Subject: Robot fish for our pipe-following contest

Hello,

We run pipe-inspection contests for schools. We want a teaching robot that pupils can program: a small robot fish with a beating tail that swims at the surface of an indoor pool and follows a pipe by itself. We expect to need 150 a year.

The pipe is white and 75 mm across. Its top lies 145 mm below the surface and dips by up to 40 mm more in places. The robot should follow it at 0.3 m/s or better, turn on the spot, and stop within its own length. A heat lasts 20 minutes, sometimes at full power. Teams also fix a lamp or marker at the front, 50 g in air and about 25 g in water. The robot's back has to stay out of the water, because we talk to it by radio and pupils read its state from above.

It must be sealed to IP68 and survive 2 m of chlorinated water. It will hit the pool's walls, so whatever sticks out must take a knock of 30 N. The rules allow an 11.1 V lithium pack. One stop on top must cut every drive, and a 10 mm rod must not reach any spinning blade.

Ready to swim, it must fit a case of 520 x 240 x 240 mm and weigh no more than 2.6 kg, so that a pupil can lift it out with one hand.

Our maker is a small plastics and metal workshop. It can pay for five moulds at most, and its fitters can't solder inside a finished shell. We aim at 650 euros each from the maker, with the tooling spread over three years.

Kind regards

## Design

**Floating with a dry back**

Two metres of water is only 0.2 bar, so pressure won't size much. Leak paths and weight will. The robot must float with its back dry, yet carry a battery, drives and whatever finds the pipe.

I start with a round hull 100 mm across. It takes a 60 mm wide circuit board above a 56 mm wide battery. Hull and clear nose dome displace about 2.0 litres, and the outside parts bring the total to about 2.35. I book 2.35 kg as the upper limit of mass. With the back dry the robot displaces nearly a tenth less, so the real one must come out near 2.2 kg. A 90 mm hull would lose 19 per cent of 2.0 litres, or 0.38, which is more than that whole reserve.

The hull could be two half shells, but their seam would need some 400 mm of straight seal. I choose one ABS moulding, closed by round O-rings at nose and stern. Its core draws out of the nose, so the bore narrows aft by 0.6 degrees a side. Printed nylon would save the tool, but every seal face would need machining and sealing on each hull. With four moulds in all (hull, dome, the collar that clamps it, and the fin) I stay inside the limit. Ducts, propellers and the carriers inside the hull are printed in nylon powder, and most of the rest is turned, milled or laser-cut.

An anodised panel in the hull's back carries lamps, stop button, charging socket, aerial and relief valve. Eight M2 screws pull it onto inserts that stop it at 1.2 mm, which squeezes a 1.5 mm silicone gasket by 20 per cent.

**Seeing the pipe early**

Four infrared switches look down, at 15 and 75 mm each side of the middle. Over a 75 mm pipe the inner pair sees it and the outer pair doesn't. At 22.5 mm of drift one inner switch loses the pipe, and at 37.5 mm an outer one finds it, so the robot knows which way to steer and roughly how far.

Switches in the belly would be simplest, but they give no warning. I put them on a frame about 200 mm ahead of the robot's middle, which buys 0.7 s at 0.3 m/s. At level their faces are 61 mm above the pipe. For a 40 mm dip the frame must tilt down about 14 degrees; it can go 19 down and 29 up.

Two hobby servos move it. At the frame's pivot they would sit 68 mm under water all day, and even a sealed servo may leak when its shaft works there for hours. So they stand on masts, with their cases 37 mm above the water, and work the frame through 2.5 mm rods. If the frame's 0.2 kg and the 50 g payload all hung at the switches in air, they would need 0.25 x 9.81 x 0.168 = 0.41 N m at the pivot. The 22 mm horn and 34 mm lever make that about 0.13 N m a servo, against 0.33 rated.

A 30 N knock on the mast's head gives 30 x 115 = 3,450 N mm at the foot bolt. The net section there is 10.3 mm³, so 335 MPa. 5052-H32 aluminium yields near 190, so the masts are 7075-T6, near 500. The crossbar, 1.52 mm thick, sees 200 to 400 MPa in a knock at its middle, depending on how firmly its ends hold. It is hard 301 spring strip, which springs back.

**Tail, thrusters and heel**

The tail servo stays dry. Set upright, it would put the joint inside the hull. I lay it along the axis, and a pair of mitre gears turns an upright 6 mm shaft behind the stern, through one greased lip seal. At stall the teeth push with 2,000 / 6.8 = 294 N, so the servo's gear has its own bearing. The teeth overhang it by about 5 mm, so some side load still reaches the spline; that is to be tested. After gear losses 1.7 N m is left at stall and 0.6 rated. Beating 45 degrees each way at 1 Hz needs about 0.1 N m, and 330 degrees a second allows up to 1.8 Hz.

A tail can't brake or turn on the spot. Two thrusters 142 mm apart do that: 5 N forward and 5 N back give 0.7 N m. A dry motor would need a shaft seal at 7,500 rpm on each side. I use flooded outrunners with potted windings instead. They sit close to the height of the centre of mass, so thrust hardly pitches the robot.

The propellers are of opposite hand, so their reactions cancel on the straight. In a turn one runs backwards and they add to 0.05 N m at rated torque, or 0.06 at the peak, while 10 degrees of heel takes only about 0.035. Ten straight vanes ahead of each propeller and ten behind take the swirl out and return most of that torque. At rated torque I estimate 4 degrees of heel, or 6 with the frame raised. The ducts and vanes also keep fingers out. The hub's spinning end and its nut would still lie open from behind, so the rear vanes carry a fixed cone over them. A slot of 0.8 mm between hub and cone lets the motor's cooling water out: it opens 56 mm², against 32 in the hub's four holes.

The masts raise the centre of mass, so a 0.27 kg stainless plate hangs under the hull on 25 mm posts. It slides 22 mm each way in slots. The payload hangs 206 mm ahead of the plate's middle and asks 25 g x 206 mm = 5.2 kg mm of trim, and the plate, 0.24 kg in water, gives 5.3.

**Wiring without soldering in the hull**

Every lead in the hull is made on the bench and plugged. The four wall sockets go in from the dry side with potted leads, so no plug passes their holes. Servo, flank and charging sockets each have their own key. The sensor cables run back along the frame and, with the motor's, into the flank sockets; the servo leads go into the top ones.

The stop button doesn't carry the drive current. It holds on a power transistor that feeds every rail, so a broken lead also stops the robot. A leak probe can trip the same switch.

Inserts, sockets, loom and panel go into the hull first, then the stern with its servo already plugged in. Battery, controllers and board ride on a tray behind the dome ring, and the camera on a bracket in front of it. The tray plugs in 70 mm out of the hull and slides home; dome and collar follow. Ballast and fin go on outside, and so do two bent aluminium outriggers with the masts, thrusters and sensor frame. For service the frame is lowered, and collar, dome and tray pass over the sensor bar.

**Against the brief**

Three changes called for below aren't in the model yet: it still has the panel at its old height, mast servos that aren't built to stay under water, and a tail shaft of soft 316.

- Case: met. It is about 470 mm long, 211 wide, and under 215 high at any angle of the frame; the case is 520 x 240 x 240.
- Mass: met. The limit is 2.6 kg, and it can't exceed 2.35 kg and float.
- Dry back: not met in ripples, and the waterline is to be tested. The water should stand 38 mm above the axis, under 7 mm below the panel's face, so ripples will wet it. Before the hull's mould is cut, the panel must be set higher, clear of the pool's ripples as measured with the payload on. That costs a little stability, so the heel is to be worked out again.
- Pipe: the lowest screws pass 18 mm over it, and the frame covers the dip. The switches' range in water is to be tested.
- Speed: to be tested. I estimate under 1 N of drag at 0.4 m/s.
- Turning and stopping: to be tested.
- Running time: 29 Wh at an estimated 60 W is 29 minutes at full thrust; to be tested.
- Payload: trimmed on paper, with the plate at the end of its slots and 2 per cent to spare; if it falls short afloat, the slots must be longer.
- IP68 at 2 m: to be tested for the hull, and not met by the mast servos, which aren't built to stay under water. Before release they must give way to a sealed type of like size and torque that survives a test at 2 m, at a price still to be found. Any extra weight so high up counts in the heel and the waterline. Each hull gets a vacuum test through the valve's port. The weak place is the ledge round the panel, 1.4 mm thick at its thinnest, and its inserts hold in only 1.8 mm of ABS.
- Chlorine: to be tested, by soaking the anodised aluminium with its stainless screws before the alloys are fixed.
- Knocks of 30 N: to be tested. Mast and crossbar hold by calculation. The outrigger sees 107 MPa if its whole length shares the load, and more near the foot bolt. A knock on the crossbar's end also tries to tip the arms sideways on their short pivots. Both need a pull test. On the fin, 30 N at the end of its steel core gives 30 x 62 = 1,860 N mm, more than at stall. Ducts and ballast posts are still to be worked out.
- Tail at stall: the shaft's pinned end reaches about 107 MPa in shear, or 117 in that knock on the fin, close to what soft 316 bears. It must be made of cold-drawn 316; to be tested.
- Blades: met. The openings are 7 mm in front and under 6 behind, too narrow for the 10 mm rod. A fixed cone covers the spinning end of the hub, with its nut; thrust and motor heat are to be measured with it on.
- 11.1 V: met, with three cells of 3.7 V.
- Stop: to be tested, since the main board's circuit isn't drawn yet.
- Programming: not shown. The board's header is in the open only with the tray 70 mm out, so loading by radio must be worked out.
- Moulds and soldering: met, with four moulds of the five allowed, and every lead in the hull plugged.
- Price: not costed. Quotes must be held against 650 euros, with the tooling spread over 450 robots. The tail's hobby servo, bought motors, one-piece hull and printed ducts serve it; sealed servos on the masts work against it.

design.py (build123d, millimetres) builds the pieces and their assembly, and ends with product, the parts list, where each made piece names the folder of its shop programs. Its other words: bodies: what moves as one, the first standing still; joins: how the copies of a body hold; joints: a tree, each at 0 in the pose drawn; loops: pins that close a linkage; couples: gears, screws, belts and cables; cables: drawn only; order: each copy with the way it comes from, and how far; show: about six seconds of the product at work; yearly: how many are made in a year; spec: the ratings, loads, sizes and flows of such a product; drives: what moves each axis; tools: tool points with their payload; balances: it walks, flies, swims or balances. Part 1 of 4:

FILE: design.py
"""Pipe-following robot fish: a sealed hull with one tail joint, two thrusters and a sensor frame that two servos lift.

The nose points to -y and the robot's left is +x. Hull sizes count y from the collar's front face and z from the hull's axis.
"""
import functools
from math import acos, atan2, cos, degrees, dist, hypot, pi, radians, sin, tan

from build123d import *


# ---- Stock and fasteners
STRIP_T, DECK_T, BRACE_T, REACH_T, BAR_T, STEEL_T, FIN_PLATE_T, BOARD_T = 3.04, 2.28, 1.52, 2.66, 1.52, 1.21, 1.52, 1.6
M3_CLEAR, M4_CLEAR, KIT_HOLE, KIT_PITCH = 3.4, 4.3, 3.2, 10
INSERT_D, INSERT_L, INSERT_HOLE_L = 4, 4, 5.5
WASHER_T = 0.5
CORD, GROOVE_W, GROOVE_DEPTH = 2.5, 3.15, 2  # static O-rings, squeezed 20 %
SMALL_CORD, SMALL_GROOVE_DEPTH, SMALL_GROOVE_W = 1.5, 1.15, 2  # squeezed 23 %
THIN_CORD, THIN_GROOVE_DEPTH, THIN_GROOVE_W = 1, 0.8, 1.3  # squeezed 20 %
PANEL_PLAY, NUT_T, FLAT_DEPTH = 0.2, 2, 0.7  # of a fitting in its hole; of its nut; of the flat on its thread, which keeps it from turning
LEAD_IN = 0.5
SIDES = (1, -1)  # left, right

# ---- Hull
DRAFT = 0.6  # of the moulded pieces
SLOPE = tan(radians(DRAFT))
SHUT_OFF = 3  # the sides of the collar's tabs, of their slits and of their pockets lean, since steel shuts on steel along them
HULL_R, WALL = 50, 3.5
NOSE_Y, NOSE_R, SEAM_Y = 12, 48.5, 25  # the nose runs on under the collar
TAPER_Y, STERN_Y, STERN_R = 115, 222, 42
MOUTH_R, NOSE_BORE_R, NOSE_RAMP, RING_END_Y = 46.8, 45.8, (31.3, 33), 38.5  # the O-ring, R 46.3, clears the screw holes by 0.3 and is first squeezed on the ramp
PRY_W, PRY_DEPTH, KEY_D, KEY_L, KEY_DEPTH, KEY_Y = 10, 1.5, 2, 6, 4.2, 13.6  # under the collar: notches in the hull for a screwdriver, and a pin that clocks the dome ring
STERN_BORE_R, STERN_BORE_Y, STERN_TUBE_R, STERN_SCREW_R, STERN_SCREWS = 33.5, 213.5, 36.3, 37.8, 6
GATE_Z, GATE_POCKET_D, GATE_POCKET_DEPTH = 37, 6, 1  # the vestige of the hull's gate stands in a pocket of the bulkhead's flange, outside the seal
RECESS_Y, RECESS_L, FACET_Z, RECESS_W, RECESS_Z = 140, 88, 44, 35, 42.5
CEILING_Y, CEILING_Z = RECESS_Y - RECESS_L / 2 - WALL, 40.7  # the flat under the recess, which runs out aft so that the core draws
PANEL_W, PANEL_L, PANEL_T, PANEL_Y, PANEL_Z, PANEL_LAND = 28, 77, 1.52, 138, 43.2, 3.2
# Eight flush black screws draw the panel onto inserts in blind holes. These stand 1.2 proud of the land, so the gasket is squeezed 20 %, by about 55 N a screw
GASKET_T, GASKET_GAP, PANEL_SCREW_X, PANEL_SCREW_PITCH, PANEL_SCREW_ROWS, PANEL_BOSS_R = 1.5, 1.2, 11, 23.6, 4, 3.6
GASKET_W, GASKET_EYE_R, GASKET_BLEND_R = 2, 3, 1  # a narrow band round the opening, with an eye over each insert
PANEL_INSERT_D, PANEL_INSERT_L, PANEL_HOLE_L, M2_CLEAR, M2_SINK_D = 3, 3, 3.2, 2.4, 4.5
LAND_Z = PANEL_Z - GASKET_GAP
SILL_Y, SILL_Z, SILL_W, SILL_DRAFT = 99, 38.5, 6, 0.5  # two ribs under the ceiling keep 1.5 between those holes, which are wet, and the dry room
GUIDE_X, GUIDE_Z, GUIDE_T, GUIDE_RAMP = 33.3, -22.5, 1.5, (52, 57)  # two ribs low in the bore keep the drawn tray from tipping
PORT_Y, SERVO_PORT, HARNESS_PORT = 49, 22, 68  # sockets, in degrees from the top
PORT_SEAT_R, PORT_PAD_D = 51.2, 19
INNER_SEAT_R = 44.7  # flats inside for the sockets' seals, which run out aft so that the core draws
PORT_WALL = PORT_SEAT_R - INNER_SEAT_R
PAD_X, PAD_Y, PAD_SPAN, PAD_Z, PAD_PITCH, PAD_W, PAD_HOLE_L = 53.2, 76, 34, -6, 10, 8.5, 5  # flank pads for the outriggers
BAND_Y, BAND_W, BAND_T, BAND_HEAD = 68, 4.8, 1.3, 140
BAND_R = HULL_R - SLOPE * (BAND_Y - BAND_W / 2 - SEAM_Y)
SPLICE_ANGLE, SPLICE_Y, SPLICE_SIZE = 45, 57, (8, 32, 4.5)

# ---- Ballast, under the hull
# The robot floats level, the water 38 above its axis and its panel dry. With four screws slackened the plate slides fore and aft: 3.5 degrees of trim each way, or a payload that weighs 25 g in water.
# It hangs on four posts, which puts the centre of mass 6 below that of buoyancy: 10 degrees of heel take 0.035 N m.
BALLAST_SIZE, BALLAST_T, BALLAST_CORNER_R, BALLAST_Y, BALLAST_Z = (46, 140), 6.35, 12, 100, -54
KEEL_POST_L, KEEL_HOLE_L = 25, 7
BALLAST_PITCH, BALLAST_SLOT_W, BALLAST_TRAVEL, BALLAST_WASHER = (24, 80), 4.5, 44, (3.2, 9, 0.8)  # a washer on each face of the plate spans the slot, for the post and for the screw's head
BALLAST_DROP = KEEL_POST_L + BALLAST_WASHER[2] + BALLAST_T  # from the hull's pads to the plate's underside

# ---- Nose
COLLAR_R, COLLAR_LIP_R, COLLAR_PLAY, TAB_W, TAB_END_Y, TAB_SCREW_Y = 50.7, 47.45, 0.25, 12, 35, 29.5  # the tabs spring across the play
COLLAR_END_Y, SLIT_Y, SLIT_W = SEAM_Y - 0.3, 17, 1.8  # a slit runs into the collar on each side of a tab, and narrows to 1
TAB_ANGLES, TAB_SEAT_R = (45, 135, 225, 315), COLLAR_R - 0.02
DOME_R, DOME_WALL, DOME_Y = 46.8, 3, -20
DOME_FLANGE_R, DOME_FLANGE_Y, DOME_END_Y, DOME_BORE_R = 48.25, 6, 9, 44
RING_FRONT_Y, RING_NOSE_R, RING_SPIGOT_R, RING_MOUTH_R, RING_BORE_R, RING_SHOULDER_Y = -10, 43.65, 45.55, 39.8, 32, 25.5
RING_PILOT_R, RING_PILOT_Y = 46.5, 31.2  # fills the hull's mouth, so that the collar's screws can't dent it beside the seal
DOME_GROOVE_Y, NOSE_GROOVE_Y = 1.5, 33.5
DOME_LEAD_IN = (0.7, 1.5)  # across and along; it runs unbroken round the dome's bore
PRY_GROOVE_R, PRY_GROOVE_W = 46.3, 1.2  # a screwdriver lifts the dome from this groove in the ring, 1.6 outside that lead-in
TRAY_SCREW_R, TRAY_SCREW_ANGLES = 36, (90, 150, 210, 270)
TAB_THREAD_L = 9

# ---- Standard servo, 40 x 20 with ear holes 49.5 x 10 and a 25-tooth spline
SERVO_L, SERVO_W, SERVO_UP, SERVO_DOWN, SERVO_AX = 40.4, 20, 10, 26.7, 10.1
EAR_L, EAR_T, EAR_HX, EAR_HY, EAR_HOLE = 54.5, 2.5, 49.5, 10, 4.4
SERVO_BOSS_D, SERVO_BOSS_H, SPLINE_D, SPLINE_H, SPLINE_TEETH = 13, 1.6, 5.9, 3.8, 25
SERVO_MID = SERVO_AX - SERVO_L / 2
SPLINE_TOP = SERVO_UP + SERVO_BOSS_H + SPLINE_H
EAR_HOLES = [(SERVO_MID + a * EAR_HX / 2, b * EAR_HY / 2) for a in SIDES for b in SIDES]
CASE_SCREW_D, CASE_SCREW_H = 3.6, 1
CASE_SCREWS = [(SERVO_MID + a * (SERVO_L / 2 - 3), b * (SERVO_W / 2 - 3), -SERVO_DOWN) for a in SIDES for b in SIDES]
HORN_REACH, HORN_T, HORN_TOP, HORN_HOLES = 24, 2.5, SPLINE_TOP + 1.2, (12, 17, 22)

# ---- Stern and tail
SHAFT_Y, SHAFT_D, TAIL_POSE, TAIL_SWING = 238, 6, 30, 45
MESH_Z = 12  # where the axes of the mitre gears cross
GEAR_MODULE, GEAR_TEETH, GEAR_FACE, GEAR_BACK, GEAR_NOSE, GEAR_HUB_D, GEAR_PIN = 1, 16, 3.5, 14.5, 5.9, 12, 11.5
SPLINE_GRIP = 3.3
TAIL_SERVO_Y = SHAFT_Y - GEAR_BACK + SPLINE_GRIP - SPLINE_TOP
BULKHEAD_Y, FLANGE_T, STERN_SPIGOT_R, STERN_GROOVE_Y = TAIL_SERVO_Y + EAR_T, 4, 33.3, 216
SERVO_POCKET = (SERVO_W + 0.4, SERVO_L + 0.4)  # the gear's own bearing centres the servo
SERVO_POCKET_R, SERVO_POCKET_DEPTH, BOSS_POCKET_DEPTH = 1.6, 8, 9.5
HUB_BEARING_D, HUB_BEARING_W, HUB_BEARING_INNER_D, HUB_BEARING_AT, GEAR_PORT_D = 18, 4, 14.4, 14.1, 18.02  # a 6701 on the servo gear's hub takes the teeth's force off the spline
BOSS_POCKET, SERVO_THREAD_L = (8, 12), 8
NECK_R, NECK_TOP, NECK_BOTTOM = 13, 31.5, -11.5
CAP_PILOT_D, CAP_PILOT_L, CAP_GROOVE_Z, CAP_H, CAP_D = 18.96, 8, -5, 4.5, 23.5  # the pilot sits in the gear room's bore, which is cut with the lower bearing's seat
CAP_PLATE_T, CAP_EAR_R, CAP_THREAD_L, CAP_SCREW = 2.5, 3.1, 7, (9.5, -8.8)
CAP_SCREWS = [(s * CAP_SCREW[0], CAP_SCREW[1]) for s in SIDES]
GEAR_ROOM_D, GEAR_ROOM_Z = 19, 3
BEARING_D, BEARING_W, BEARING_INNER_D, BEARING_SHOULDER_D, BEARING_BORE = 13, 5, 8.2, 10.5, 5.992  # 686; its bore is made under size, and grips the k5 shaft
BEARING_SEAT_D, BEARING_Z = 13.02, (-2.5, MESH_Z + GEAR_BACK)  # the outer rings slide in, so the shaft lifts out with its bearings
BEARING_FLOOR_Z = BEARING_Z[0] - 0.1  # end float; the gears' thrust holds the shaft up against the cap
LIP_SEAL_D, LIP_SEAL_W, LIP_SEAL_Z = 16, 7, -4  # 6 x 16 x 7
SPACER_D, SPACER_BORE, SPACER_L = 8, 6.1, MESH_Z + GEAR_NOSE - BEARING_Z[0] - BEARING_W
HUB_T, HUB_FRONT, HUB_TOP, HUB_BOTTOM, HUB_NECK, HUB_SLOT, HUB_SLOT_W = 10, -6.5, -12.5, -24.5, 15, 18, 1.6
HUB_PIN_D, HUB_PIN_Z = 2, (HUB_TOP + HUB_BOTTOM) / 2
# The shaft is k5 in the bearings. The lip's track is 0.05 under, so that the lower bearing passes it untouched, and the end with the cross hole is thinner than the lip
SHAFT_ENDS, SHAFT_TRACK_D, SHAFT_STEP_Z, SHAFT_CONE_Z, HUB_BORE, SHAFT_HUB_D = (HUB_BOTTOM, NECK_TOP), 5.95, -3, (-12.2, -10.8), 5, 4.97
SHAFT_PINS_Z = (HUB_PIN_Z, MESH_Z + GEAR_PIN)
FIN_Z, FIN_ROOT, FIN_ROOT_H, FIN_SCREW_Y, FIN_SCREW_SPAN = -5, 30, 19.5, 24.5, 22
FIN_EDGE = [(52, 25), (78, 35), (102, 44), (112, 39), (112, 16), (104, -3), (97, -22), (82, -32), (54, -27)]  # from the shaft and above FIN_Z, over the swept tip and round the lower lobe
FIN_SECTIONS = [(FIN_ROOT, 9, 26), (70, 5.5, 42), (116, 2.4, 56)]  # y, thickness, half height of the lens that it is cut from
FIN_PLATE_END, FIN_PLATE_H, FIN_KEY_D = 62, 14, 6

# ---- Top panel, from its middle
LAMP_Y, LAMP_PITCH, SWITCH_Y, CHARGE_Y, VENT_AT, AERIAL_AT = 30, 5, 19, -2, (-3, -28), (6, -19)
LAMP_D, LAMP_COLOURS = 3, ("Red", "Yellow", "Green", "Blue")
SWITCH_D, SWITCH_L, SWITCH_BACK, AERIAL_THREAD, AERIAL_L, AERIAL_PLUG_W = 12, 12, 18, 6, 6.5, 3.6  # M12 x 0.75, M6 x 0.75, MMCX
VENT_THREAD, VENT_D, VENT_H, VENT_L = 8, 14, 6, 6.5  # M8 x 1
SOCKET_D, SOCKET_FLANGE_D, SOCKET_FLANGE_T, SOCKET_MOUTH_R, SOCKET_NUT, SOCKET_NUT_T, COUPLING_TOP = 12, 18.5, 2.5, 4.2, 16, 2.5, 9  # M12 x 1
SERVO_PLUG_L, HARNESS_PLUG_L = 28, 40
PLUG_BOSS_D, PLUG_BOSS_Z, PLUG_BOSS_REACH = 12, 20, 14  # the round boss on the right of each servo plug

# ---- Tray
TRAY_FLANGE_T, TRAY_END_Y, TRAY_FLOOR_Z, TRAY_T, TRAY_W, TRAY_WALL_Z, TRAY_R = 12, 173, -24.8, 2.5, 62, -13, 44
RUNNER_ANGLE, RUNNER_T, RUNNER_R, RUNNER_RAMP = 152, 2.5, 44.4, (120, 42.2)  # two runners ride on the hull's bore, and rise toward the tray's end
WING_T, WING_EDGE = 1.4, [(35.8, 115), (34.7, 150)]  # two wings at the floor's height run under the hull's guides; nothing of the tray stands above the board
TRAY_Y = RING_END_Y + TRAY_FLANGE_T
BATTERY_SIZE, BATTERY_Y = (56, 68, 19), 90
CLAMP_X, CLAMP_W, CLAMP_T, FOAM_SIZE, FOAM_GAP = 35, 16, 2.5, (36, 16, 3), 2  # the foam is squeezed by a third
ESC_SIZE, ESC_X, ESC_Y, ESC_Z, ESC_HOLES = (20, 30, 6), 11.5, 144, -19.5, [(-6.5, 12), (6.5, -12)]
PROBE_SIZE, PROBE_X, PROBE_Y, PROBE_Z = (20, 12), 10, 145, -35  # it hangs under the tray, its electrodes at the bilge
BOARD_SIZE, BOARD_Y, BOARD_Z = (60, 120), 107, 1
BOARD_HOLES = [(a * 25.5, b * 55.5) for a in SIDES for b in SIDES]
BOARD_SOCKETS = {  # middle of each keyed socket, from the board's middle; the first three lie flat and look aft
    "battery": (0, 49.5), "left drive": (14.5, 46), "right drive": (-14.5, 46), "left throttle": (25.5, -18), "right throttle": (-25.5, -8), "leak": (-25.5, 5),
    "radio": (25.5, -30), "vision": (-25.5, -20), "loom": (0, -53), "left servo": (17, -53), "right servo": (-17, -53), "left sensors": (25.5, -45), "right sensors": (-25.5, -45)}
# Pairs of connectors: the socket's length, width and height, and how far the plug stands out of it
LOOM_PAIR, PANEL_PAIR, TAIL_PAIR = (21.6, 7.4, 9.9, 7.6), (16, 7.4, 17, 7.6), (10.6, 4, 18, 6)  # 2 x 6 and 2 x 5 poles at 3 mm; 3 poles at 2.54 mm
SERVO_PAIR, SENSOR_PAIR = (7.9, 4.5, 6, 2), (9.9, 4.5, 6, 2)  # JST PH, 3 and 4 poles
PANEL_PAIR_AT, PANEL_PAIR_LEAN, TAIL_PAIR_AT = (36.6, 176, 0), 4, (192, -10)  # the panel's pair is clipped to the left wall, its plug toward the stern; the tail servo's pair to the servo's right flank
PAIR_CLIP_T, PAIR_CLIP_W = 1.2, 10
SHROUD_T, PLUG_PLAY = 0.7, 0.15  # a socket's wall, and the room on each side of the plug in it
LOOM_CLIP, CLIP_MOUTH, LOOM_CLIP_Y, STERN_CLIP_Y = (12, 12, 6), 2, 74, 180
MOTOR_PLUG, MOTOR_PLUG_AT = (5.6, 11, 12), (35.5, 70, -10)  # each half of an MR30 pair; where they meet

# ---- Boards in the dome
BRACKET_T, SHELF_Z, SHELF_W, SHELF_FRONT_Y = 3, -10, 50, -42
STACK_Y, STACK_Z, STACK_SIZE, STACK_HOLES, STANDOFF_L = -14, -2, (52, 60), (44, 48), 15
CAMERA_AT, CAMERA_TILT, CAMERA_W, CAMERA_HOLE_SPAN = (0, -36, -19), 45, 24, 19

# ---- Outriggers, masts and sensor frame
DECK_L, DECK_Z, DECK_X, DECK_TOP, RAIL_TOP, DECK_BEND_R = 48, -43.3, 81, 4, -22, 2.3  # a channel, open to the thruster's wash
RAIL_Z, PIVOT_Y, MAST_FOOT_Y, KNEE_Z = -30, 62, 90, 20
MAST_W, MAST_BOTTOM, MAST_SERVO_Y, MAST_SERVO_Z, BRACE_W = 11, -37, 116, 85, 10
MAST_EAR_Y = MAST_SERVO_Y - EAR_HOLES[0][0]
MAST_LEAN = (MAST_EAR_Y - 2 - MAST_FOOT_Y) / (MAST_SERVO_Z - RAIL_Z)
KNEE_Y = MAST_FOOT_Y + MAST_LEAN * (KNEE_Z - RAIL_Z)
BRACE_L = hypot(KNEE_Y - PIVOT_Y, KNEE_Z - RAIL_Z)
BRACE_X = DECK_X + STRIP_T
# The pivot bolt clamps metal only. The arm turns on a steel sleeve, with its play to each of two thrust faces, which take a side knock
BUSH_FLANGE_D, BUSH_FLANGE_T, BUSH_D, BUSH_L, BUSH_BORE, PIVOT_HOLE, PIVOT_BOSS_D = 15, 1, 8.06, 2.8, 6.1, 8, 16
JOURNAL_D, SLEEVE_BORE, THRUST_WASHER, PIVOT_WASHER_T, ARM_PLAY = 5.95, 4.1, (6.2, 12, 1.5), 1.6, 0.15  # the bush's bore closes to 6.04 as it is pressed in
ARM_X, ARM_W, ARM_TAIL, ARM_BOLT_Y, ARM_SPACER_L = 94, 12, 34, (-4, -14), 6
REACH_X = ARM_X - ARM_SPACER_L  # the reach strips' outer faces
SLEEVE_BODY_L, JOURNAL_L = ARM_X - BUSH_FLANGE_T - ARM_PLAY - BRACE_X - BRACE_T, BUSH_FLANGE_T + STRIP_T + THRUST_WASHER[2] + 2 * ARM_PLAY
BAR_Y, BAR_L, BAR_W, REACH_START_Y = -85, 170, 10, 1  # BAR_Y: the crossbar's rear face
SENSOR_X, SENSOR_Y, SENSOR_D, SENSOR_HOLE, SENSOR_NUT, SENSOR_NUT_T = (75, 15, -15, -75), -106, 18, 18.5, 22, 4  # M18 x 1
SENSOR_SHELF_Z, SENSOR_ABOVE, SENSOR_CAP, SENSOR_BELOW, SENSOR_BRACKET_W = -36, 17, 7, 10, 24
HORN_POSE, HORN_RANGE = 15, (-35, 45)  # the forward arm above level; its travel downward
ROD_D, ROD_THREAD_L, LINK_THREAD_L = 2.5, 11, 9  # a black rod lies along each mast, from the horn's inner face to the frame's tail
STUD_D, STUD_L, BALL_D, BALL_H, LINK_D, LINK_L, LINK_GRIP = 2, 2.5, 4.8, 4, 7, 14, 7  # a turn of a link sets the rod's length by 0.45
HORN_X = DECK_X - EAR_T + HORN_TOP  # its outer face
ROD_TOP = (HORN_X - HORN_T - BALL_H, MAST_SERVO_Y - HORN_HOLES[-1] * cos(radians(HORN_POSE)), MAST_SERVO_Z + HORN_HOLES[-1] * sin(radians(HORN_POSE)))
ROD_FOOT = (ARM_X - BALL_H, PIVOT_Y + ARM_TAIL, RAIL_Z)
ROD_L = round(dist(ROD_TOP, ROD_FOOT) - 2 * (LINK_L - LINK_GRIP))
TIE_Y, TIE_REACH, CABLE_D = -25, 19.5, 3.6  # a tie holds the sensors' cables inboard of each reach strip
COIL_TIE_AT, COIL_BUNDLE = (-56, 59.6, 101), (7.4, 4.4)  # another holds the coil in the right servo's lead
MARKER_D, MARKER_L, MARKER_Y = 4.4, 10, -88  # a sleeve on each sensor's cable
SENSOR_CABLE_Z = SENSOR_SHELF_Z + SENSOR_ABOVE + SENSOR_CAP / 2

# ---- Thrusters, along z from the motor's mounting face
THRUSTER_X, THRUSTER_Y, THRUSTER_Z = 71, 21, -13  # between hull and frame, at the height of the centre of mass, so that their thrust doesn't pitch the robot
DUCT_R, DUCT_BORE_R, DUCT_ENDS, DUCT_SCREW_SPAN, DUCT_FOOT = 20.5, 18.5, (-8, 30), 16, (9, 6.5)
DUCT_MID = sum(DUCT_ENDS) / 2
# Straight vanes before and behind the blades take the swirl out of the wash, ahead and astern, and so give most of the motor's reaction back to the duct.
# In a turn an estimated 0.015 of the motors' 0.05 N m is left, which heels the robot 4 degrees, or 6 with its frame raised.
VANES, VANE_T, VANE_GAP, FRONT_VANES, REAR_VANES = 10, 1.2, 0.8, (-5.7, 8.5), (19.5, 29.8)
DUCT_JOINT, DUCT_SPIGOT_R, DUCT_SPIGOT_L, DUCT_PLAY = 20.5, 19.4, 1.5, 0.15
DUCT_LUG_D, DUCT_LUG_R, DUCT_LUG_ANGLES, DUCT_LUG_L, RING_LUG_L = 5.6, 23, (45, 135, 270), 8, 3
POD_R, POD_L, POD_SEAT, CONE_L, POD_SCREW_R = 11.5, 6, 3.5, 11, 7.4
MOTOR_D, MOTOR_H, MOTOR_BASE_D, MOTOR_BASE_T, MOTOR_SHAFT_D, MOTOR_SHAFT_L = 23, 19, 21.5, 3, 5, 13  # 1806 outrunner
MOTOR_HOLES = [(6, 0), (-6, 0), (0, 8), (0, -8)]  # M2
CONE_SCREWS = [(a * POD_SCREW_R * cos(pi / 4), a * POD_SCREW_R * sin(pi / 4)) for a in SIDES]
MOTOR_LEAD_D, MOTOR_LEAD_Z = 3, 1.7  # it leaves upward, between two vanes
PROP_R, PROP_PITCH, PROP_BLADES, PROP_HUB_L, BLADE_L, BLADE_ARC, BLADE_TRIM, PROP_WEB, MOTOR_WINDOW_R = 17.8, 30, 3, 8.5, 7.5, 18, 7, 5, 7
SKIRT_R, SKIRT_T, SKIRT_Z, BLADE_Z = 12.7, 1, 9.5, 10.5  # the hub reaches over the motor's bell

AXIS_Z = BALLAST_DROP + BALLAST_WASHER[2] + 1.65 - BALLAST_Z  # the heads of the ballast's screws touch the floor


# ======== Sketches and places that many pieces use

def outline(points, plane=Plane.XY):
    with BuildSketch(plane) as sketch:
        with BuildLine():
            Polyline(*points, close=True)
        make_face()
    return sketch.sketch


def folded(mid_line, thickness, radius, plane):
    """The section of a bent strip along its middle line."""
    with BuildSketch(plane) as sketch:
        with BuildLine():
            FilletPolyline(*mid_line, radius=radius + thickness / 2)
        trace(line_width=thickness)
    return sketch.sketch


def facing(origin, z_dir, x_dir=None):
    return Plane(origin=origin, x_dir=x_dir, z_dir=z_dir).location


def round_hull(angle, r, y):
    """On the hull at an angle from the top, z outward."""
    return Rot(0, angle, 0) * Pos(0, y, r)


def blind_thread(d, pitch, depth):
    """A tapped hole, drilled three pitches deeper, down from z = 0."""
    core, floor = (d - pitch) / 2, depth + 3 * pitch
    with BuildPart() as hole:
        revolve(outline([(0, 0), (d / 2, 0), (d / 2, -depth), (core, -depth), (core, -floor), (0, -floor - 0.6 * core)], Plane.XZ), Axis.Z)
    return hole.part


def with_flat(d, play=0):
    """The section of a fitting's thread, or with play that of its hole; the flat looks to +y."""
    with BuildSketch() as section:
        Circle((d + play) / 2)
        with Locations((0, (d + play) / 2 - FLAT_DEPTH)):
            Rectangle(d, d, align=(Align.CENTER, Align.MIN), mode=Mode.SUBTRACT)
    return section.sketch


UPWARD, DOWNWARD = (Align.CENTER, Align.CENTER, Align.MIN), (Align.CENTER, Align.CENTER, Align.MAX)
AFT, FORWARD = (0, 1, 0), (0, -1, 0)
PORT_ANGLES = [s * a for a in (SERVO_PORT, HARNESS_PORT) for s in SIDES]
PORTS = [round_hull(a, PORT_SEAT_R, PORT_Y) * Rot(-DRAFT, 0, 0) for a in PORT_ANGLES]  # square to the flats inside
PANEL_SPOTS = [(s * PANEL_SCREW_X, (k - (PANEL_SCREW_ROWS - 1) / 2) * PANEL_SCREW_PITCH) for s in SIDES for k in range(PANEL_SCREW_ROWS)]
DUCT_LUGS = [Rot(0, 0, a) * Pos(DUCT_LUG_R, 0, DUCT_JOINT) for a in DUCT_LUG_ANGLES]
STERN_ANGLES = [360 / STERN_SCREWS * (k + 0.5) for k in range(STERN_SCREWS)]
PAD_SPOTS = [(PAD_Y + a * PAD_SPAN / 2, PAD_Z + b * PAD_PITCH / 2) for a in SIDES for b in SIDES]
BALLAST_SPOTS = [(a * BALLAST_PITCH[0] / 2, BALLAST_Y + b * BALLAST_PITCH[1] / 2, BALLAST_Z) for a in SIDES for b in SIDES]
STACK_SPOTS = [(a * STACK_HOLES[0] / 2, b * STACK_HOLES[1] / 2) for a in SIDES for b in SIDES]
TAIL_SERVO = facing((0, TAIL_SERVO_Y, MESH_Z), AFT, (0, 0, 1))
CAMERA = Pos(CAMERA_AT) * Rot(180 - CAMERA_TILT, 0, 0)


def on_circle(angles, r, y, way):
    """Round the hull's axis at y, z along way."""
    return [facing((r * sin(radians(a)), y, r * cos(radians(a))), way) for a in angles]


# ======== Hull and nose

def drafted(r, y0, y1, draft=DRAFT):
    """The radius at y1 of a wall that narrows from r at y0."""
    return r - tan(radians(draft)) * abs(y1 - y0)


def rib_outline(middle, width, y0):
    """As (y, across): a rib that widens with the draft from y0 to the stern."""
    half = width / 2 + SLOPE * (STERN_Y - y0)
    return [(y0, middle - width / 2), (STERN_Y, middle - half), (STERN_Y, middle + half), (y0, middle + width / 2)]


def hull_guides():
    edge = [(HULL_R - 2 * WALL, GUIDE_RAMP[0]), (GUIDE_X, GUIDE_RAMP[1]), (drafted(GUIDE_X, GUIDE_RAMP[1], STERN_Y), STERN_Y)]
    with BuildPart() as guides:
        extrude(outline(rib_outline(GUIDE_Z, GUIDE_T, GUIDE_RAMP[0]), Plane.YZ), HULL_R, both=True)
        extrude(outline(edge + [(-x, y) for x, y in edge[::-1]]), HULL_R, both=True, mode=Mode.SUBTRACT)
    return guides.part


def panel_opening():
    """It runs inside the screws, so that the gasket shuts their holes off too."""
    with BuildSketch() as opening:
        Rectangle(PANEL_W - 2 * PANEL_LAND, PANEL_L - 2 * PANEL_LAND)
        with Locations(*PANEL_SPOTS):
            Circle(PANEL_BOSS_R, mode=Mode.SUBTRACT)
        fillet(opening.vertices().filter_by(lambda v: abs(v.X) > PANEL_SCREW_X - 1 or abs(v.Y) > PANEL_L / 2 - PANEL_LAND - 1), 1.5)
    return opening.sketch


@functools.cache
def hull_room():
    """The dry room, as the mould's core forms it."""
    shoulder, floor = (drafted(NOSE_BORE_R, NOSE_GROOVE_Y, TAPER_Y), TAPER_Y), STERN_Y - WALL
    with BuildPart() as room:
        with BuildSketch():
            with BuildLine():
                Polyline((0, STERN_BORE_Y), (0, NOSE_Y), (MOUTH_R + 0.5, NOSE_Y), (MOUTH_R, NOSE_Y + 1.5), (drafted(MOUTH_R, NOSE_Y + 1.5, NOSE_RAMP[0]), NOSE_RAMP[0]),
                         (NOSE_BORE_R + SLOPE * (NOSE_GROOVE_Y - NOSE_RAMP[1]), NOSE_RAMP[1]), shoulder)
                taper = TangentArc(shoulder, (STERN_R - WALL + 0.4, floor), tangent=(-SLOPE, 1))
                Polyline(taper @ 1, (STERN_TUBE_R + 0.2, floor), (STERN_TUBE_R, STERN_BORE_Y), (0, STERN_BORE_Y))
            make_face()
        revolve(axis=Axis.Y)
        with Locations(*on_circle(STERN_ANGLES, STERN_SCREW_R, STERN_BORE_Y, AFT)):  # bosses for the stern's inserts
            Cone(3.9, 4.1, STERN_Y - STERN_BORE_Y, align=UPWARD, mode=Mode.SUBTRACT)
        start = RING_END_Y + 0.5
        seat = [(start, HULL_R), (start, INNER_SEAT_R + SLOPE * (PORT_Y - start)), (STERN_BORE_Y, drafted(INNER_SEAT_R, PORT_Y, STERN_BORE_Y)), (STERN_BORE_Y, HULL_R)]
        for angle in PORT_ANGLES:
            extrude(outline(seat, Plane.YZ.rotated((0, angle, 0))), SOCKET_D, both=True, mode=Mode.SUBTRACT)
        extrude(outline([(CEILING_Y, HULL_R), (CEILING_Y, CEILING_Z), (STERN_Y, drafted(CEILING_Z, CEILING_Y, STERN_Y)), (STERN_Y, HULL_R)], Plane.YZ), HULL_R, both=True, mode=Mode.SUBTRACT)
        with BuildPart(mode=Mode.SUBTRACT):  # the sills
            for s in SIDES:
                extrude(outline([(x, y) for y, x in rib_outline(s * PANEL_SCREW_X, SILL_W, SILL_Y)]), HULL_R, (0, 0, 1))
            extrude(outline([(SILL_Y, 0), (SILL_Y, SILL_Z), (STERN_Y, drafted(SILL_Z, SILL_Y, STERN_Y, SILL_DRAFT)), (STERN_Y, 0)], Plane.YZ), HULL_R, both=True, mode=Mode.SUBTRACT)
        add(hull_guides(), mode=Mode.SUBTRACT)
    return room.part


@functools.cache
def tab_pockets():
    with BuildPart() as pockets:
        for angle in TAB_ANGLES:
            with BuildSketch(Plane(round_hull(angle, NOSE_R - 1, SEAM_Y))):
                Trapezoid(TAB_W + 0.6, TAB_END_Y - SEAM_Y + 0.3, 90 - SHUT_OFF, align=(Align.CENTER, Align.MIN))
            extrude(amount=4)
        revolve(outline([(0, NOSE_Y), (NOSE_R, NOSE_Y), (NOSE_R + SLOPE * (RING_END_Y - NOSE_Y), RING_END_Y), (0, RING_END_Y)]), Axis.Y, mode=Mode.SUBTRACT)
    return pockets.part


@functools.cache
def hull_skin():
    shoulder = (drafted(HULL_R, SEAM_Y, TAPER_Y), TAPER_Y)
    with BuildPart() as hull:
        with BuildSketch():
            with BuildLine():
                Polyline((STERN_R, STERN_Y), (STERN_BORE_R + 0.6, STERN_Y), (STERN_BORE_R + 0.04, STERN_Y - 1.5), (STERN_BORE_R - 0.04, STERN_BORE_Y), (0, STERN_BORE_Y), (0, NOSE_Y),
                         (NOSE_R, NOSE_Y), (NOSE_R + SLOPE * (SEAM_Y - NOSE_Y), SEAM_Y), (HULL_R, SEAM_Y), shoulder)
                TangentArc(shoulder, (STERN_R, STERN_Y), tangent=(-SLOPE, 1))
            make_face()
        revolve(axis=Axis.Y)
        with Locations(*PORTS):
            Cone(PORT_PAD_D / 2 + 1.8, PORT_PAD_D / 2, 4, align=DOWNWARD)
        for s in SIDES:
            with BuildSketch(Plane((s * PAD_X, PAD_Y, PAD_Z), AFT, (-s, 0, 0))), GridLocations(PAD_SPAN, 0, 2, 1):
                SlotCenterToCenter(PAD_PITCH, PAD_W, rotation=90)
            extrude(amount=7.5, taper=-2)
        with Locations(*BALLAST_SPOTS):
            Cone(PAD_W / 2, PAD_W / 2 + 0.3, 8.5, align=UPWARD)
    return hull.part


@functools.cache
def moulded_hull():
    with BuildPart() as hull:
        add(hull_skin())
        add(hull_room(), mode=Mode.SUBTRACT)
        add(tab_pockets(), mode=Mode.SUBTRACT)
        for width, z in ((HULL_R + 4, FACET_Z), (RECESS_W, RECESS_Z)):  # the facet and its recess
            with BuildSketch(Plane((0, RECESS_Y, z))):
                Rectangle(width, RECESS_L + 2 * tan(radians(1)) * (z - RECESS_Z))
            extrude(amount=15, taper=-1, mode=Mode.SUBTRACT)
        with BuildSketch(Plane((0, PANEL_Y, LAND_Z))):  # the gasket's bed
            RectangleRounded(PANEL_W + 0.6, PANEL_L + 0.6, 1.3)
        extrude(amount=3, mode=Mode.SUBTRACT)
        with BuildSketch(Plane((0, PANEL_Y, LAND_Z), (1, 0, 0), (0, 0, -1))):
            add(panel_opening())
        extrude(amount=6, taper=2, mode=Mode.SUBTRACT)
        with Locations(*[(x, PANEL_Y + y, PANEL_Z) for x, y in PANEL_SPOTS]):
            Hole(PANEL_INSERT_D / 2, PANEL_HOLE_L)
        with Locations(*[round_hull(a, NOSE_R, NOSE_Y) for a in (90, 270)]):
            Box(PRY_W, 2 * PRY_DEPTH, 2 * WALL, mode=Mode.SUBTRACT)
        with Locations(round_hull(0, NOSE_R, NOSE_Y)):
            Box(KEY_D + 0.2, 2 * (KEY_Y - NOSE_Y) + KEY_D + 0.6, 2 * WALL, mode=Mode.SUBTRACT)
        with Locations(*[facing((s * PAD_X, y, z), (s, 0, 0)) for s in SIDES for y, z in PAD_SPOTS]):
            Hole(INSERT_D / 2, PAD_HOLE_L)
        with Locations(*[facing(at, (0, 0, -1)) for at in BALLAST_SPOTS]):
            Hole(INSERT_D / 2, KEEL_HOLE_L)
        with Locations(*on_circle(STERN_ANGLES, STERN_SCREW_R, STERN_Y, AFT)):
            Hole(INSERT_D / 2, INSERT_HOLE_L)
    return hull.part


def make_hull():
    with BuildPart() as hull:
        add(moulded_hull())
        with Locations(*[round_hull(a, HULL_R, TAB_SCREW_Y) for a in TAB_ANGLES]):
            Hole(M3_CLEAR / 2, 6)
        with BuildSketch(*[Plane(port) for port in PORTS]):
            add(with_flat(SOCKET_D, PANEL_PLAY))
        extrude(amount=-8, mode=Mode.SUBTRACT)
    return hull.part


def make_ballast_plate():
    with BuildPart() as plate:
        with BuildSketch():
            RectangleRounded(*BALLAST_SIZE, BALLAST_CORNER_R)
            with GridLocations(*BALLAST_PITCH, 2, 2):
                SlotCenterToCenter(BALLAST_TRAVEL, BALLAST_SLOT_W, rotation=90, mode=Mode.SUBTRACT)
        extrude(amount=BALLAST_T)
    return plate.part


@functools.cache
def plain_collar():
    bore = lambda y: NOSE_R + COLLAR_PLAY + SLOPE * (y - NOSE_Y)
    front = drafted(COLLAR_R, COLLAR_END_Y, 1)
    with BuildPart() as collar:
        revolve(outline([(COLLAR_LIP_R - 0.08, 0), (front - 1, 0), (front, 1), (COLLAR_R, COLLAR_END_Y), (drafted(COLLAR_R, COLLAR_END_Y, TAB_END_Y), TAB_END_Y), (bore(TAB_END_Y), TAB_END_Y),
                         (bore(DOME_FLANGE_Y), DOME_FLANGE_Y), (COLLAR_LIP_R, DOME_FLANGE_Y)]), Axis.Y)
        with BuildPart(mode=Mode.SUBTRACT):  # four tabs stay
            with Locations(facing((0, COLLAR_END_Y, 0), AFT)):
                Cylinder(COLLAR_R + 1, TAB_END_Y, align=UPWARD)
            for angle in TAB_ANGLES:
                with BuildSketch(Plane(round_hull(angle, NOSE_R - 1, COLLAR_END_Y))):
                    Trapezoid(TAB_W, TAB_END_Y - COLLAR_END_Y + 1, 90 - SHUT_OFF, align=(Align.CENTER, Align.MIN))
                extrude(amount=6, mode=Mode.SUBTRACT)
    return collar.part


def collar_slits():
    with BuildPart() as slits:
        with BuildSketch(*[Plane(round_hull(a, NOSE_R - 2, COLLAR_END_Y)) for a in TAB_ANGLES]), GridLocations(TAB_W + SLIT_W, 0, 2, 1):
            Trapezoid(SLIT_W, COLLAR_END_Y - SLIT_Y, 90 - SHUT_OFF, rotation=180, align=(Align.CENTER, Align.MIN))
        extrude(amount=6)
    return slits.part


def make_collar():
    with BuildPart() as collar:
        add(plain_collar())
        add(collar_slits(), mode=Mode.SUBTRACT)
        with Locations(*[round_hull(a, COLLAR_R, TAB_SCREW_Y) for a in TAB_ANGLES]):
            Hole(M3_CLEAR / 2, 4)
    return collar.part


def make_dome():
    inner, ramp_y = DOME_R - DOME_WALL, DOME_END_Y - DOME_LEAD_IN[1]
    with BuildPart() as dome:
        with BuildSketch():
            with BuildLine():
                CenterArc((0, DOME_Y), DOME_R, -90, 90)
                CenterArc((0, DOME_Y), inner, -90, 90)
                Line((0, DOME_Y - DOME_R), (0, DOME_Y - inner))
                Polyline((DOME_R, DOME_Y), (DOME_R + SLOPE * (DOME_FLANGE_Y - DOME_Y), DOME_FLANGE_Y), (DOME_FLANGE_R - 0.05, DOME_FLANGE_Y), (DOME_FLANGE_R, DOME_END_Y),
                         (DOME_BORE_R + DOME_LEAD_IN[0], DOME_END_Y), (inner + SLOPE * (ramp_y - DOME_Y), ramp_y), (inner, DOME_Y))
            make_face()
        revolve(axis=Axis.Y)
    return dome.part


def make_dome_ring():
    with BuildPart() as ring:
        revolve(outline([(RING_MOUTH_R + LEAD_IN, RING_FRONT_Y), (RING_NOSE_R - LEAD_IN, RING_FRONT_Y), (RING_NOSE_R, RING_FRONT_Y + LEAD_IN), (RING_NOSE_R, DOME_END_Y),
                         (PRY_GROOVE_R, DOME_END_Y), (PRY_GROOVE_R, DOME_END_Y + PRY_GROOVE_W), (NOSE_R, DOME_END_Y + PRY_GROOVE_W),
                         (NOSE_R, NOSE_Y), (RING_PILOT_R, NOSE_Y), (RING_PILOT_R, RING_PILOT_Y), (RING_SPIGOT_R, RING_PILOT_Y + LEAD_IN),
                         (RING_SPIGOT_R, RING_END_Y - LEAD_IN), (RING_SPIGOT_R - LEAD_IN, RING_END_Y),
                         (RING_BORE_R, RING_END_Y), (RING_BORE_R, RING_SHOULDER_Y), (RING_MOUTH_R, RING_SHOULDER_Y), (RING_MOUTH_R, RING_FRONT_Y + LEAD_IN)]), Axis.Y)
        for y, bore in ((DOME_GROOVE_Y, DOME_BORE_R), (NOSE_GROOVE_Y, NOSE_BORE_R)):
            revolve(outline([(bore - GROOVE_DEPTH, y), (bore, y), (bore, y + GROOVE_W), (bore - GROOVE_DEPTH, y + GROOVE_W)]), Axis.Y, mode=Mode.SUBTRACT)
        with Locations(*[round_hull(a, RING_PILOT_R, TAB_SCREW_Y) for a in TAB_ANGLES]):
            add(blind_thread(3, 0.5, TAB_THREAD_L), mode=Mode.SUBTRACT)
        with Locations(*on_circle(TRAY_SCREW_ANGLES, TRAY_SCREW_R, RING_END_Y, AFT)):
            Hole(M3_CLEAR / 2, RING_END_Y - RING_SHOULDER_Y)
        with Locations(round_hull(0, RING_PILOT_R, KEY_Y)):
            Hole(KEY_D / 2, KEY_DEPTH)
    return ring.part


def make_panel():
    with BuildPart() as panel:
        with BuildSketch():
            RectangleRounded(PANEL_W, PANEL_L, 1)
            with Locations((0, LAMP_Y)), GridLocations(LAMP_PITCH, 0, 4, 1):
                Circle(LAMP_D / 2 + 0.05, mode=Mode.SUBTRACT)
            for at, thread in (((0, SWITCH_Y), SWITCH_D), (AERIAL_AT, AERIAL_THREAD)):
                with Locations(at):
                    Circle((thread + PANEL_PLAY) / 2, mode=Mode.SUBTRACT)
            for at, thread in (((0, CHARGE_Y), SOCKET_D), (VENT_AT, VENT_THREAD)):
                with Locations(at):
                    add(with_flat(thread, PANEL_PLAY), mode=Mode.SUBTRACT)
        extrude(amount=PANEL_T)
        with Locations(*[(x, y, PANEL_T) for x, y in PANEL_SPOTS]):
            CounterSinkHole(M2_CLEAR / 2, M2_SINK_D / 2, PANEL_T, 90)
    return panel.part


def make_panel_gasket():
    """Sheet of 40 Shore A, at its free thickness."""
    with BuildPart() as gasket:
        with BuildSketch() as sheet:
            band = offset(panel_opening(), GASKET_W, mode=Mode.ADD)
            with Locations(*PANEL_SPOTS):
                Circle(GASKET_EYE_R)
            fillet(sheet.vertices().filter_by(lambda v: band.distance_to(v) < 0.01), GASKET_BLEND_R)
            add(panel_opening(), mode=Mode.SUBTRACT)
            with Locations(*PANEL_SPOTS):
                Circle(PANEL_INSERT_D / 2, mode=Mode.SUBTRACT)
        extrude(amount=GASKET_T)
    return gasket.part


# ======== Stern and tail

def make_stern_bulkhead():
    outer = STERN_Y + FLANGE_T
    with BuildPart() as stern:
        revolve(outline([(0, BULKHEAD_Y), (STERN_SPIGOT_R - LEAD_IN, BULKHEAD_Y), (STERN_SPIGOT_R, BULKHEAD_Y + LEAD_IN), (STERN_SPIGOT_R, STERN_GROOVE_Y),
                         (STERN_BORE_R - GROOVE_DEPTH, STERN_GROOVE_Y), (STERN_BORE_R - GROOVE_DEPTH, STERN_GROOVE_Y + GROOVE_W), (STERN_SPIGOT_R, STERN_GROOVE_Y + GROOVE_W),
                         (STERN_SPIGOT_R, STERN_Y), (STERN_R - LEAD_IN, STERN_Y), (STERN_R - LEAD_IN, outer), (0, outer)]), Axis.Y)
        with BuildSketch(Plane((0, SHAFT_Y, NECK_BOTTOM))):
            Circle(NECK_R)
            Rectangle(2 * NECK_R, SHAFT_Y - outer, align=(Align.CENTER, Align.MAX))
        extrude(amount=NECK_TOP - NECK_BOTTOM)
        with Locations(*on_circle(STERN_ANGLES, STERN_SCREW_R, outer, AFT)):
            Hole(M3_CLEAR / 2, FLANGE_T)
        with Locations(facing((0, STERN_Y, GATE_Z), FORWARD)):
            Hole(GATE_POCKET_D / 2, GATE_POCKET_DEPTH)

        # the shaft's housing, from the cap down to the lip seal
        seat, seal = BEARING_SEAT_D / 2, LIP_SEAL_D / 2
        revolve(outline([(0, NECK_TOP), (GEAR_ROOM_D / 2 + LEAD_IN, NECK_TOP), (GEAR_ROOM_D / 2, NECK_TOP - LEAD_IN), (GEAR_ROOM_D / 2, GEAR_ROOM_Z), (seat + 0.3, GEAR_ROOM_Z), (seat, GEAR_ROOM_Z - 0.3), (seat, BEARING_FLOOR_Z),
                         (BEARING_SHOULDER_D / 2, BEARING_FLOOR_Z), (BEARING_SHOULDER_D / 2, LIP_SEAL_Z), (seal, LIP_SEAL_Z), (seal, NECK_BOTTOM + LEAD_IN), (seal + LEAD_IN, NECK_BOTTOM), (0, NECK_BOTTOM)],
                        Plane((0, SHAFT_Y, 0), (1, 0, 0), FORWARD)), Axis((0, SHAFT_Y, 0), (0, 0, 1)), mode=Mode.SUBTRACT)
        with Locations(*[(x, SHAFT_Y + y, NECK_TOP) for x, y in CAP_SCREWS]):
            add(blind_thread(3, 0.5, CAP_THREAD_L), mode=Mode.SUBTRACT)

        # the servo's seat
        face = Plane((0, BULKHEAD_Y, MESH_Z), (1, 0, 0), FORWARD)
        with BuildSketch(face):
            with Locations((0, SERVO_MID)):
                RectangleRounded(*SERVO_POCKET, SERVO_POCKET_R)
        extrude(amount=-SERVO_POCKET_DEPTH, mode=Mode.SUBTRACT)
        chamfer(stern.faces().sort_by(Axis.Y)[0].inner_wires()[0].edges(), LEAD_IN)
        with BuildSketch(face):
            with Locations((0, -BOSS_POCKET[0] / 2)):
                SlotCenterToCenter(*BOSS_POCKET, rotation=90)
        extrude(amount=-BOSS_POCKET_DEPTH, mode=Mode.SUBTRACT)
        with Locations(face):
            Hole(GEAR_PORT_D / 2, SHAFT_Y - BULKHEAD_Y)
            with Locations(*[(b, a) for a, b in EAR_HOLES]):
                add(blind_thread(3, 0.5, SERVO_THREAD_L), mode=Mode.SUBTRACT)
    return stern.part


def cap_plate():
    half = CAP_SCREW[0] + CAP_EAR_R
    with BuildSketch() as plate:
        Circle(half)
        Rectangle(2 * half, 2 * half, align=(Align.CENTER, Align.MAX))
        with Locations((0, CAP_SCREW[1] - CAP_EAR_R)):
            Rectangle(3 * half, 2 * half, align=(Align.CENTER, Align.MAX), mode=Mode.SUBTRACT)
        fillet(plate.vertices().group_by(Axis.Y)[0], CAP_EAR_R)
    return plate.sketch


def make_neck_cap():
    """Holds the upper bearing. Its pilot takes the gears' side force, and two screws keep it down."""
    r, seat, relief, root = CAP_PILOT_D / 2, BEARING_SEAT_D / 2, BEARING_SHOULDER_D / 2, GEAR_ROOM_D / 2 - SMALL_GROOVE_DEPTH
    with BuildPart() as cap:
        Cylinder(CAP_D / 2, CAP_H, align=UPWARD)
        fillet(cap.faces().sort_by(Axis.Z)[-1].edges(), CAP_H - CAP_PLATE_T)
        extrude(cap_plate(), CAP_PLATE_T, (0, 0, 1))
        revolve(outline([(seat, 0), (seat, 0.3 - CAP_PILOT_L), (seat + 0.3, -CAP_PILOT_L), (r - LEAD_IN, -CAP_PILOT_L), (r, LEAD_IN - CAP_PILOT_L), (r, CAP_GROOVE_Z), (root, CAP_GROOVE_Z),
                         (root, CAP_GROOVE_Z + SMALL_GROOVE_W), (r, CAP_GROOVE_Z + SMALL_GROOVE_W), (r, 0)], Plane.XZ), Axis.Z)
        Cylinder(relief, 1, align=UPWARD, mode=Mode.SUBTRACT)
        with Locations(*[(x, y, CAP_H) for x, y in CAP_SCREWS]):
            CounterBoreHole(M3_CLEAR / 2, CAP_EAR_R, CAP_H - CAP_PLATE_T, CAP_H)
    return cap.part


def make_tail_shaft():
    (low, high), r, track, end = SHAFT_ENDS, SHAFT_D / 2, SHAFT_TRACK_D / 2, SHAFT_HUB_D / 2
    with BuildPart() as shaft:
        revolve(outline([(0, low), (end - LEAD_IN, low), (end, low + LEAD_IN), (end, SHAFT_CONE_Z[0]), (track, SHAFT_CONE_Z[1]), (track, SHAFT_STEP_Z), (r, SHAFT_STEP_Z),
                         (r, high - LEAD_IN), (r - LEAD_IN, high), (0, high)], Plane.XZ), Axis.Z)
        with Locations(*[facing((0, 0, z), (1, 0, 0)) for z in SHAFT_PINS_Z]):
            Hole(HUB_PIN_D / 2)
    return shaft.part


def make_shaft_spacer():
    with BuildPart() as spacer:
        Cylinder(SPACER_D / 2, SPACER_L, align=UPWARD)
        Hole(SPACER_BORE / 2)
    return spacer.part

def hub_side():
    top = FIN_Z + FIN_ROOT_H
    with BuildSketch() as side:
        Polygon((HUB_FRONT, HUB_BOTTOM), (FIN_ROOT, HUB_BOTTOM), (FIN_ROOT, top), (HUB_NECK, top), (HUB_NECK, HUB_TOP), (HUB_FRONT, HUB_TOP), align=None)
        fillet(side.vertices().filter_by(lambda v: v.X < FIN_ROOT - 1), 2.6)
    return side.sketch


def make_fin_hub():
    with BuildPart() as hub:
        extrude(Plane.YZ * hub_side(), HUB_T / 2, both=True)
        with Locations((0, (HUB_SLOT + FIN_ROOT) / 2, FIN_Z)):
            Box(HUB_SLOT_W, FIN_ROOT - HUB_SLOT, 3 * FIN_ROOT_H, mode=Mode.SUBTRACT)
        with Locations((0, 0, HUB_TOP)):
            CounterSinkHole(HUB_BORE / 2, HUB_BORE / 2 + 0.3, HUB_TOP - HUB_BOTTOM, 90)
        with Locations(facing((0, 0, HUB_PIN_Z), (1, 0, 0))):
            Hole(HUB_PIN_D / 2)
        with Locations(*[facing((HUB_T / 2, FIN_SCREW_Y, FIN_Z + s * FIN_SCREW_SPAN / 2), (1, 0, 0)) for s in SIDES]):
            CounterBoreHole(1.5, M3_CLEAR / 2, HUB_T / 2)
    return hub.part


def make_fin_plate():
    """The fin's steel core, flat in x and y."""
    with BuildPart() as plate:
        with BuildSketch() as flat:
            Polygon((HUB_SLOT + 0.3, -FIN_PLATE_H - 2), (FIN_ROOT + 3, -FIN_PLATE_H - 2), (FIN_PLATE_END, -FIN_PLATE_H), (FIN_PLATE_END, FIN_PLATE_H), (FIN_ROOT + 3, FIN_PLATE_H + 2), (HUB_SLOT + 0.3, FIN_PLATE_H + 2), align=None)
            fillet(flat.vertices().group_by(Axis.X)[-1], 6)
            with Locations((FIN_SCREW_Y, 0)), GridLocations(0, FIN_SCREW_SPAN, 1, 2):
                Circle(KIT_HOLE / 2, mode=Mode.SUBTRACT)
            with Locations(((FIN_ROOT + FIN_PLATE_END) / 2, 0)), GridLocations(14, 14, 2, 2):  # the rubber keys through these
                Circle(FIN_KEY_D / 2, mode=Mode.SUBTRACT)
        extrude(amount=FIN_PLATE_T)
    return plate.part


@functools.cache
def fin_skin():
    """Along x from the shaft, its height along y, its thickness about z = 0."""
    with BuildPart() as fin:
        for x, thickness, height in FIN_SECTIONS:
            with BuildSketch(Plane.YZ.offset(x)):
                Ellipse(height, thickness / 2)
        loft()
        with BuildSketch():
            with BuildLine():
                edge = Spline((FIN_ROOT - 1, FIN_ROOT_H - 0.2), *FIN_EDGE, (FIN_ROOT - 1, 0.2 - FIN_ROOT_H))
                Line(edge @ 1, edge @ 0)
            make_face()
        extrude(amount=HUB_T, both=True, mode=Mode.INTERSECT)
    return fin.part


def make_fin():
    with BuildPart() as fin:
        add(fin_skin())
        with Locations((0, 0, -FIN_PLATE_T / 2)):
            add(make_fin_plate(), mode=Mode.SUBTRACT)
    return fin.part


# ======== Tray and camera bracket

def make_tray():
    floor = TRAY_FLOOR_Z - TRAY_T
    with BuildPart() as tray:
        with BuildSketch(Plane.XZ.offset(-TRAY_Y)):
            Circle(TRAY_R)
            with Locations((0, 5)):
                Rectangle(2 * TRAY_SCREW_R + 10, TRAY_R, align=(Align.CENTER, Align.MAX), mode=Mode.INTERSECT)
            with Locations((0, TRAY_WALL_Z)):
                RectangleRounded(TRAY_W, 40, 4, align=(Align.CENTER, Align.MIN), mode=Mode.SUBTRACT)
        extrude(amount=TRAY_FLANGE_T)
        with BuildSketch(Plane.XZ.offset(-TRAY_END_Y)):
            with Locations((0, floor)):
                Rectangle(TRAY_W, TRAY_WALL_Z - floor, align=(Align.CENTER, Align.MIN))
            with Locations((0, TRAY_FLOOR_Z)):
                Rectangle(TRAY_W - 2 * TRAY_T, 20, align=(Align.CENTER, Align.MIN), mode=Mode.SUBTRACT)
        extrude(amount=TRAY_END_Y - TRAY_Y)
        root = floor / cos(radians(RUNNER_ANGLE)) - 1.3
        runner = [(TRAY_Y - 1, root), (TRAY_Y - 1, TRAY_R - 0.2), (TRAY_Y + 4, RUNNER_R), (RUNNER_RAMP[0], RUNNER_R), (TRAY_END_Y - 8, RUNNER_RAMP[1]), (TRAY_END_Y - 1, root)]
        for s in SIDES:
            extrude(outline(runner, Plane.YZ.rotated((0, s * RUNNER_ANGLE, 0))), RUNNER_T / 2, both=True)
        wing = [(TRAY_W / 2 - 1, WING_EDGE[0][1] - 12), *WING_EDGE, (TRAY_W / 2 - 1, WING_EDGE[1][1] + 12)]
        extrude(outline(wing + [(-x, y) for x, y in wing[::-1]], Plane.XY.offset(TRAY_FLOOR_Z)), WING_T, (0, 0, -1))
        with Locations(*[(s * (MOTOR_PLUG_AT[0] - 1), MOTOR_PLUG_AT[1] + MOTOR_PLUG[1] / 2, MOTOR_PLUG_AT[2]) for s in SIDES]):  # shelves for the motors' sockets
            Box(MOTOR_PLUG[0] + 3, MOTOR_PLUG[1] - 2, 6, align=DOWNWARD)
        with Locations((0, BATTERY_Y, TRAY_FLOOR_Z)), GridLocations(0, BATTERY_SIZE[1] + TRAY_T + 0.6, 1, 2):  # the battery's recess
            Box(TRAY_W - TRAY_T, TRAY_T, 5, align=UPWARD)
        posts = [(x, BOARD_Y + y, BOARD_Z) for x, y in BOARD_HOLES]
        with Locations(*posts):
            Cylinder(4, BOARD_Z - floor - 1, align=DOWNWARD)
        lugs = [(s * CLAMP_X, BATTERY_Y, TRAY_WALL_Z) for s in SIDES]
        with Locations(*lugs):
            Box(9, CLAMP_W, 7, align=DOWNWARD)
        with Locations(*posts, *lugs, *on_circle(TRAY_SCREW_ANGLES, TRAY_SCREW_R, RING_END_Y, FORWARD)):
            Cylinder(INSERT_D / 2, INSERT_HOLE_L, align=DOWNWARD, mode=Mode.SUBTRACT)
        with Locations(*[(s * ESC_X + x, ESC_Y + y, ESC_Z) for s in SIDES for x, y in ESC_HOLES]):
            Cylinder(2.8, ESC_Z - floor - 1, align=DOWNWARD)
            Hole(0.85, 6)
        with Locations((PROBE_X - TRAY_T / 2, PROBE_Y, floor)):  # carries the leak probe
            Box(TRAY_T, PROBE_SIZE[0], floor - PROBE_Z + 3, align=DOWNWARD)
    return tray.part


def make_battery_clamp():
    top, half = TRAY_FLOOR_Z + BATTERY_SIZE[2] + FOAM_GAP, BATTERY_SIZE[0] / 2 + 0.5
    right = [(half, top), (half, TRAY_WALL_Z), (CLAMP_X + 4.5, TRAY_WALL_Z), (CLAMP_X + 4.5, TRAY_WALL_Z + 3), (half + CLAMP_T, TRAY_WALL_Z + 3), (half + CLAMP_T, top + CLAMP_T)]
    with BuildPart() as clamp:
        extrude(outline(right + [(-x, z) for x, z in right[::-1]], Plane.XZ), CLAMP_W / 2, both=True)
        with GridLocations(2 * CLAMP_X, 0, 2, 1):
            Hole(M3_CLEAR / 2)
    return clamp.part


def make_camera_bracket():
    back = RING_SHOULDER_Y - BRACKET_T
    with BuildPart() as bracket:
        with BuildSketch(Plane.XZ.offset(-RING_SHOULDER_Y)):
            Circle(RING_MOUTH_R - 0.3)
            with Locations((0, SHELF_Z + 4)):  # the cables' way
                RectangleRounded(2 * RING_BORE_R - 18, 32, 8, align=(Align.CENTER, Align.MIN), mode=Mode.SUBTRACT)
        extrude(amount=BRACKET_T)
        with BuildSketch(Plane.XY.offset(SHELF_Z)):
            with Locations((0, SHELF_FRONT_Y)):
                Rectangle(SHELF_W, back - SHELF_FRONT_Y, align=(Align.CENTER, Align.MIN))
        extrude(amount=BRACKET_T)
        for s in SIDES:
            extrude(outline([(back, SHELF_Z), (back - 40, SHELF_Z), (back, SHELF_Z - 14)], Plane.YZ.offset(s * (SHELF_W / 2 - 1.25))), 1.25, both=True)
        with Locations(CAMERA):
            Box(CAMERA_W + 2, 8, 12, align=DOWNWARD)
        with Locations((0, STACK_Y, SHELF_Z + BRACKET_T)):
            Box(SHELF_W, 2 * (STACK_Y - SHELF_FRONT_Y), 10, align=UPWARD, mode=Mode.SUBTRACT)
        with Locations(CAMERA), GridLocations(CAMERA_HOLE_SPAN, 0, 2, 1):
            Hole(0.85, 6.5)
        with Locations(*[(x, STACK_Y + y, STACK_Z) for x, y in STACK_SPOTS]):
            Cylinder(4, STACK_Z - SHELF_Z, align=DOWNWARD)
            Hole(INSERT_D / 2, INSERT_HOLE_L)
        with Locations(*on_circle(TRAY_SCREW_ANGLES, TRAY_SCREW_R, RING_SHOULDER_Y, AFT)):
            Hole(M3_CLEAR / 2, BRACKET_T)
    return bracket.part


def make_main_board():
    with BuildPart() as board:
        with BuildSketch():
            RectangleRounded(*BOARD_SIZE, 3)
            with Locations(*BOARD_HOLES):
                Circle(KIT_HOLE / 2, mode=Mode.SUBTRACT)
        extrude(amount=BOARD_T)
    return board.part


# ======== Outriggers, masts and sensor frame

DECK_RAIL_HOLES = [y - PAD_Y for y in (PIVOT_Y, MAST_FOOT_Y)]  # alike fore and aft, so one piece serves both sides
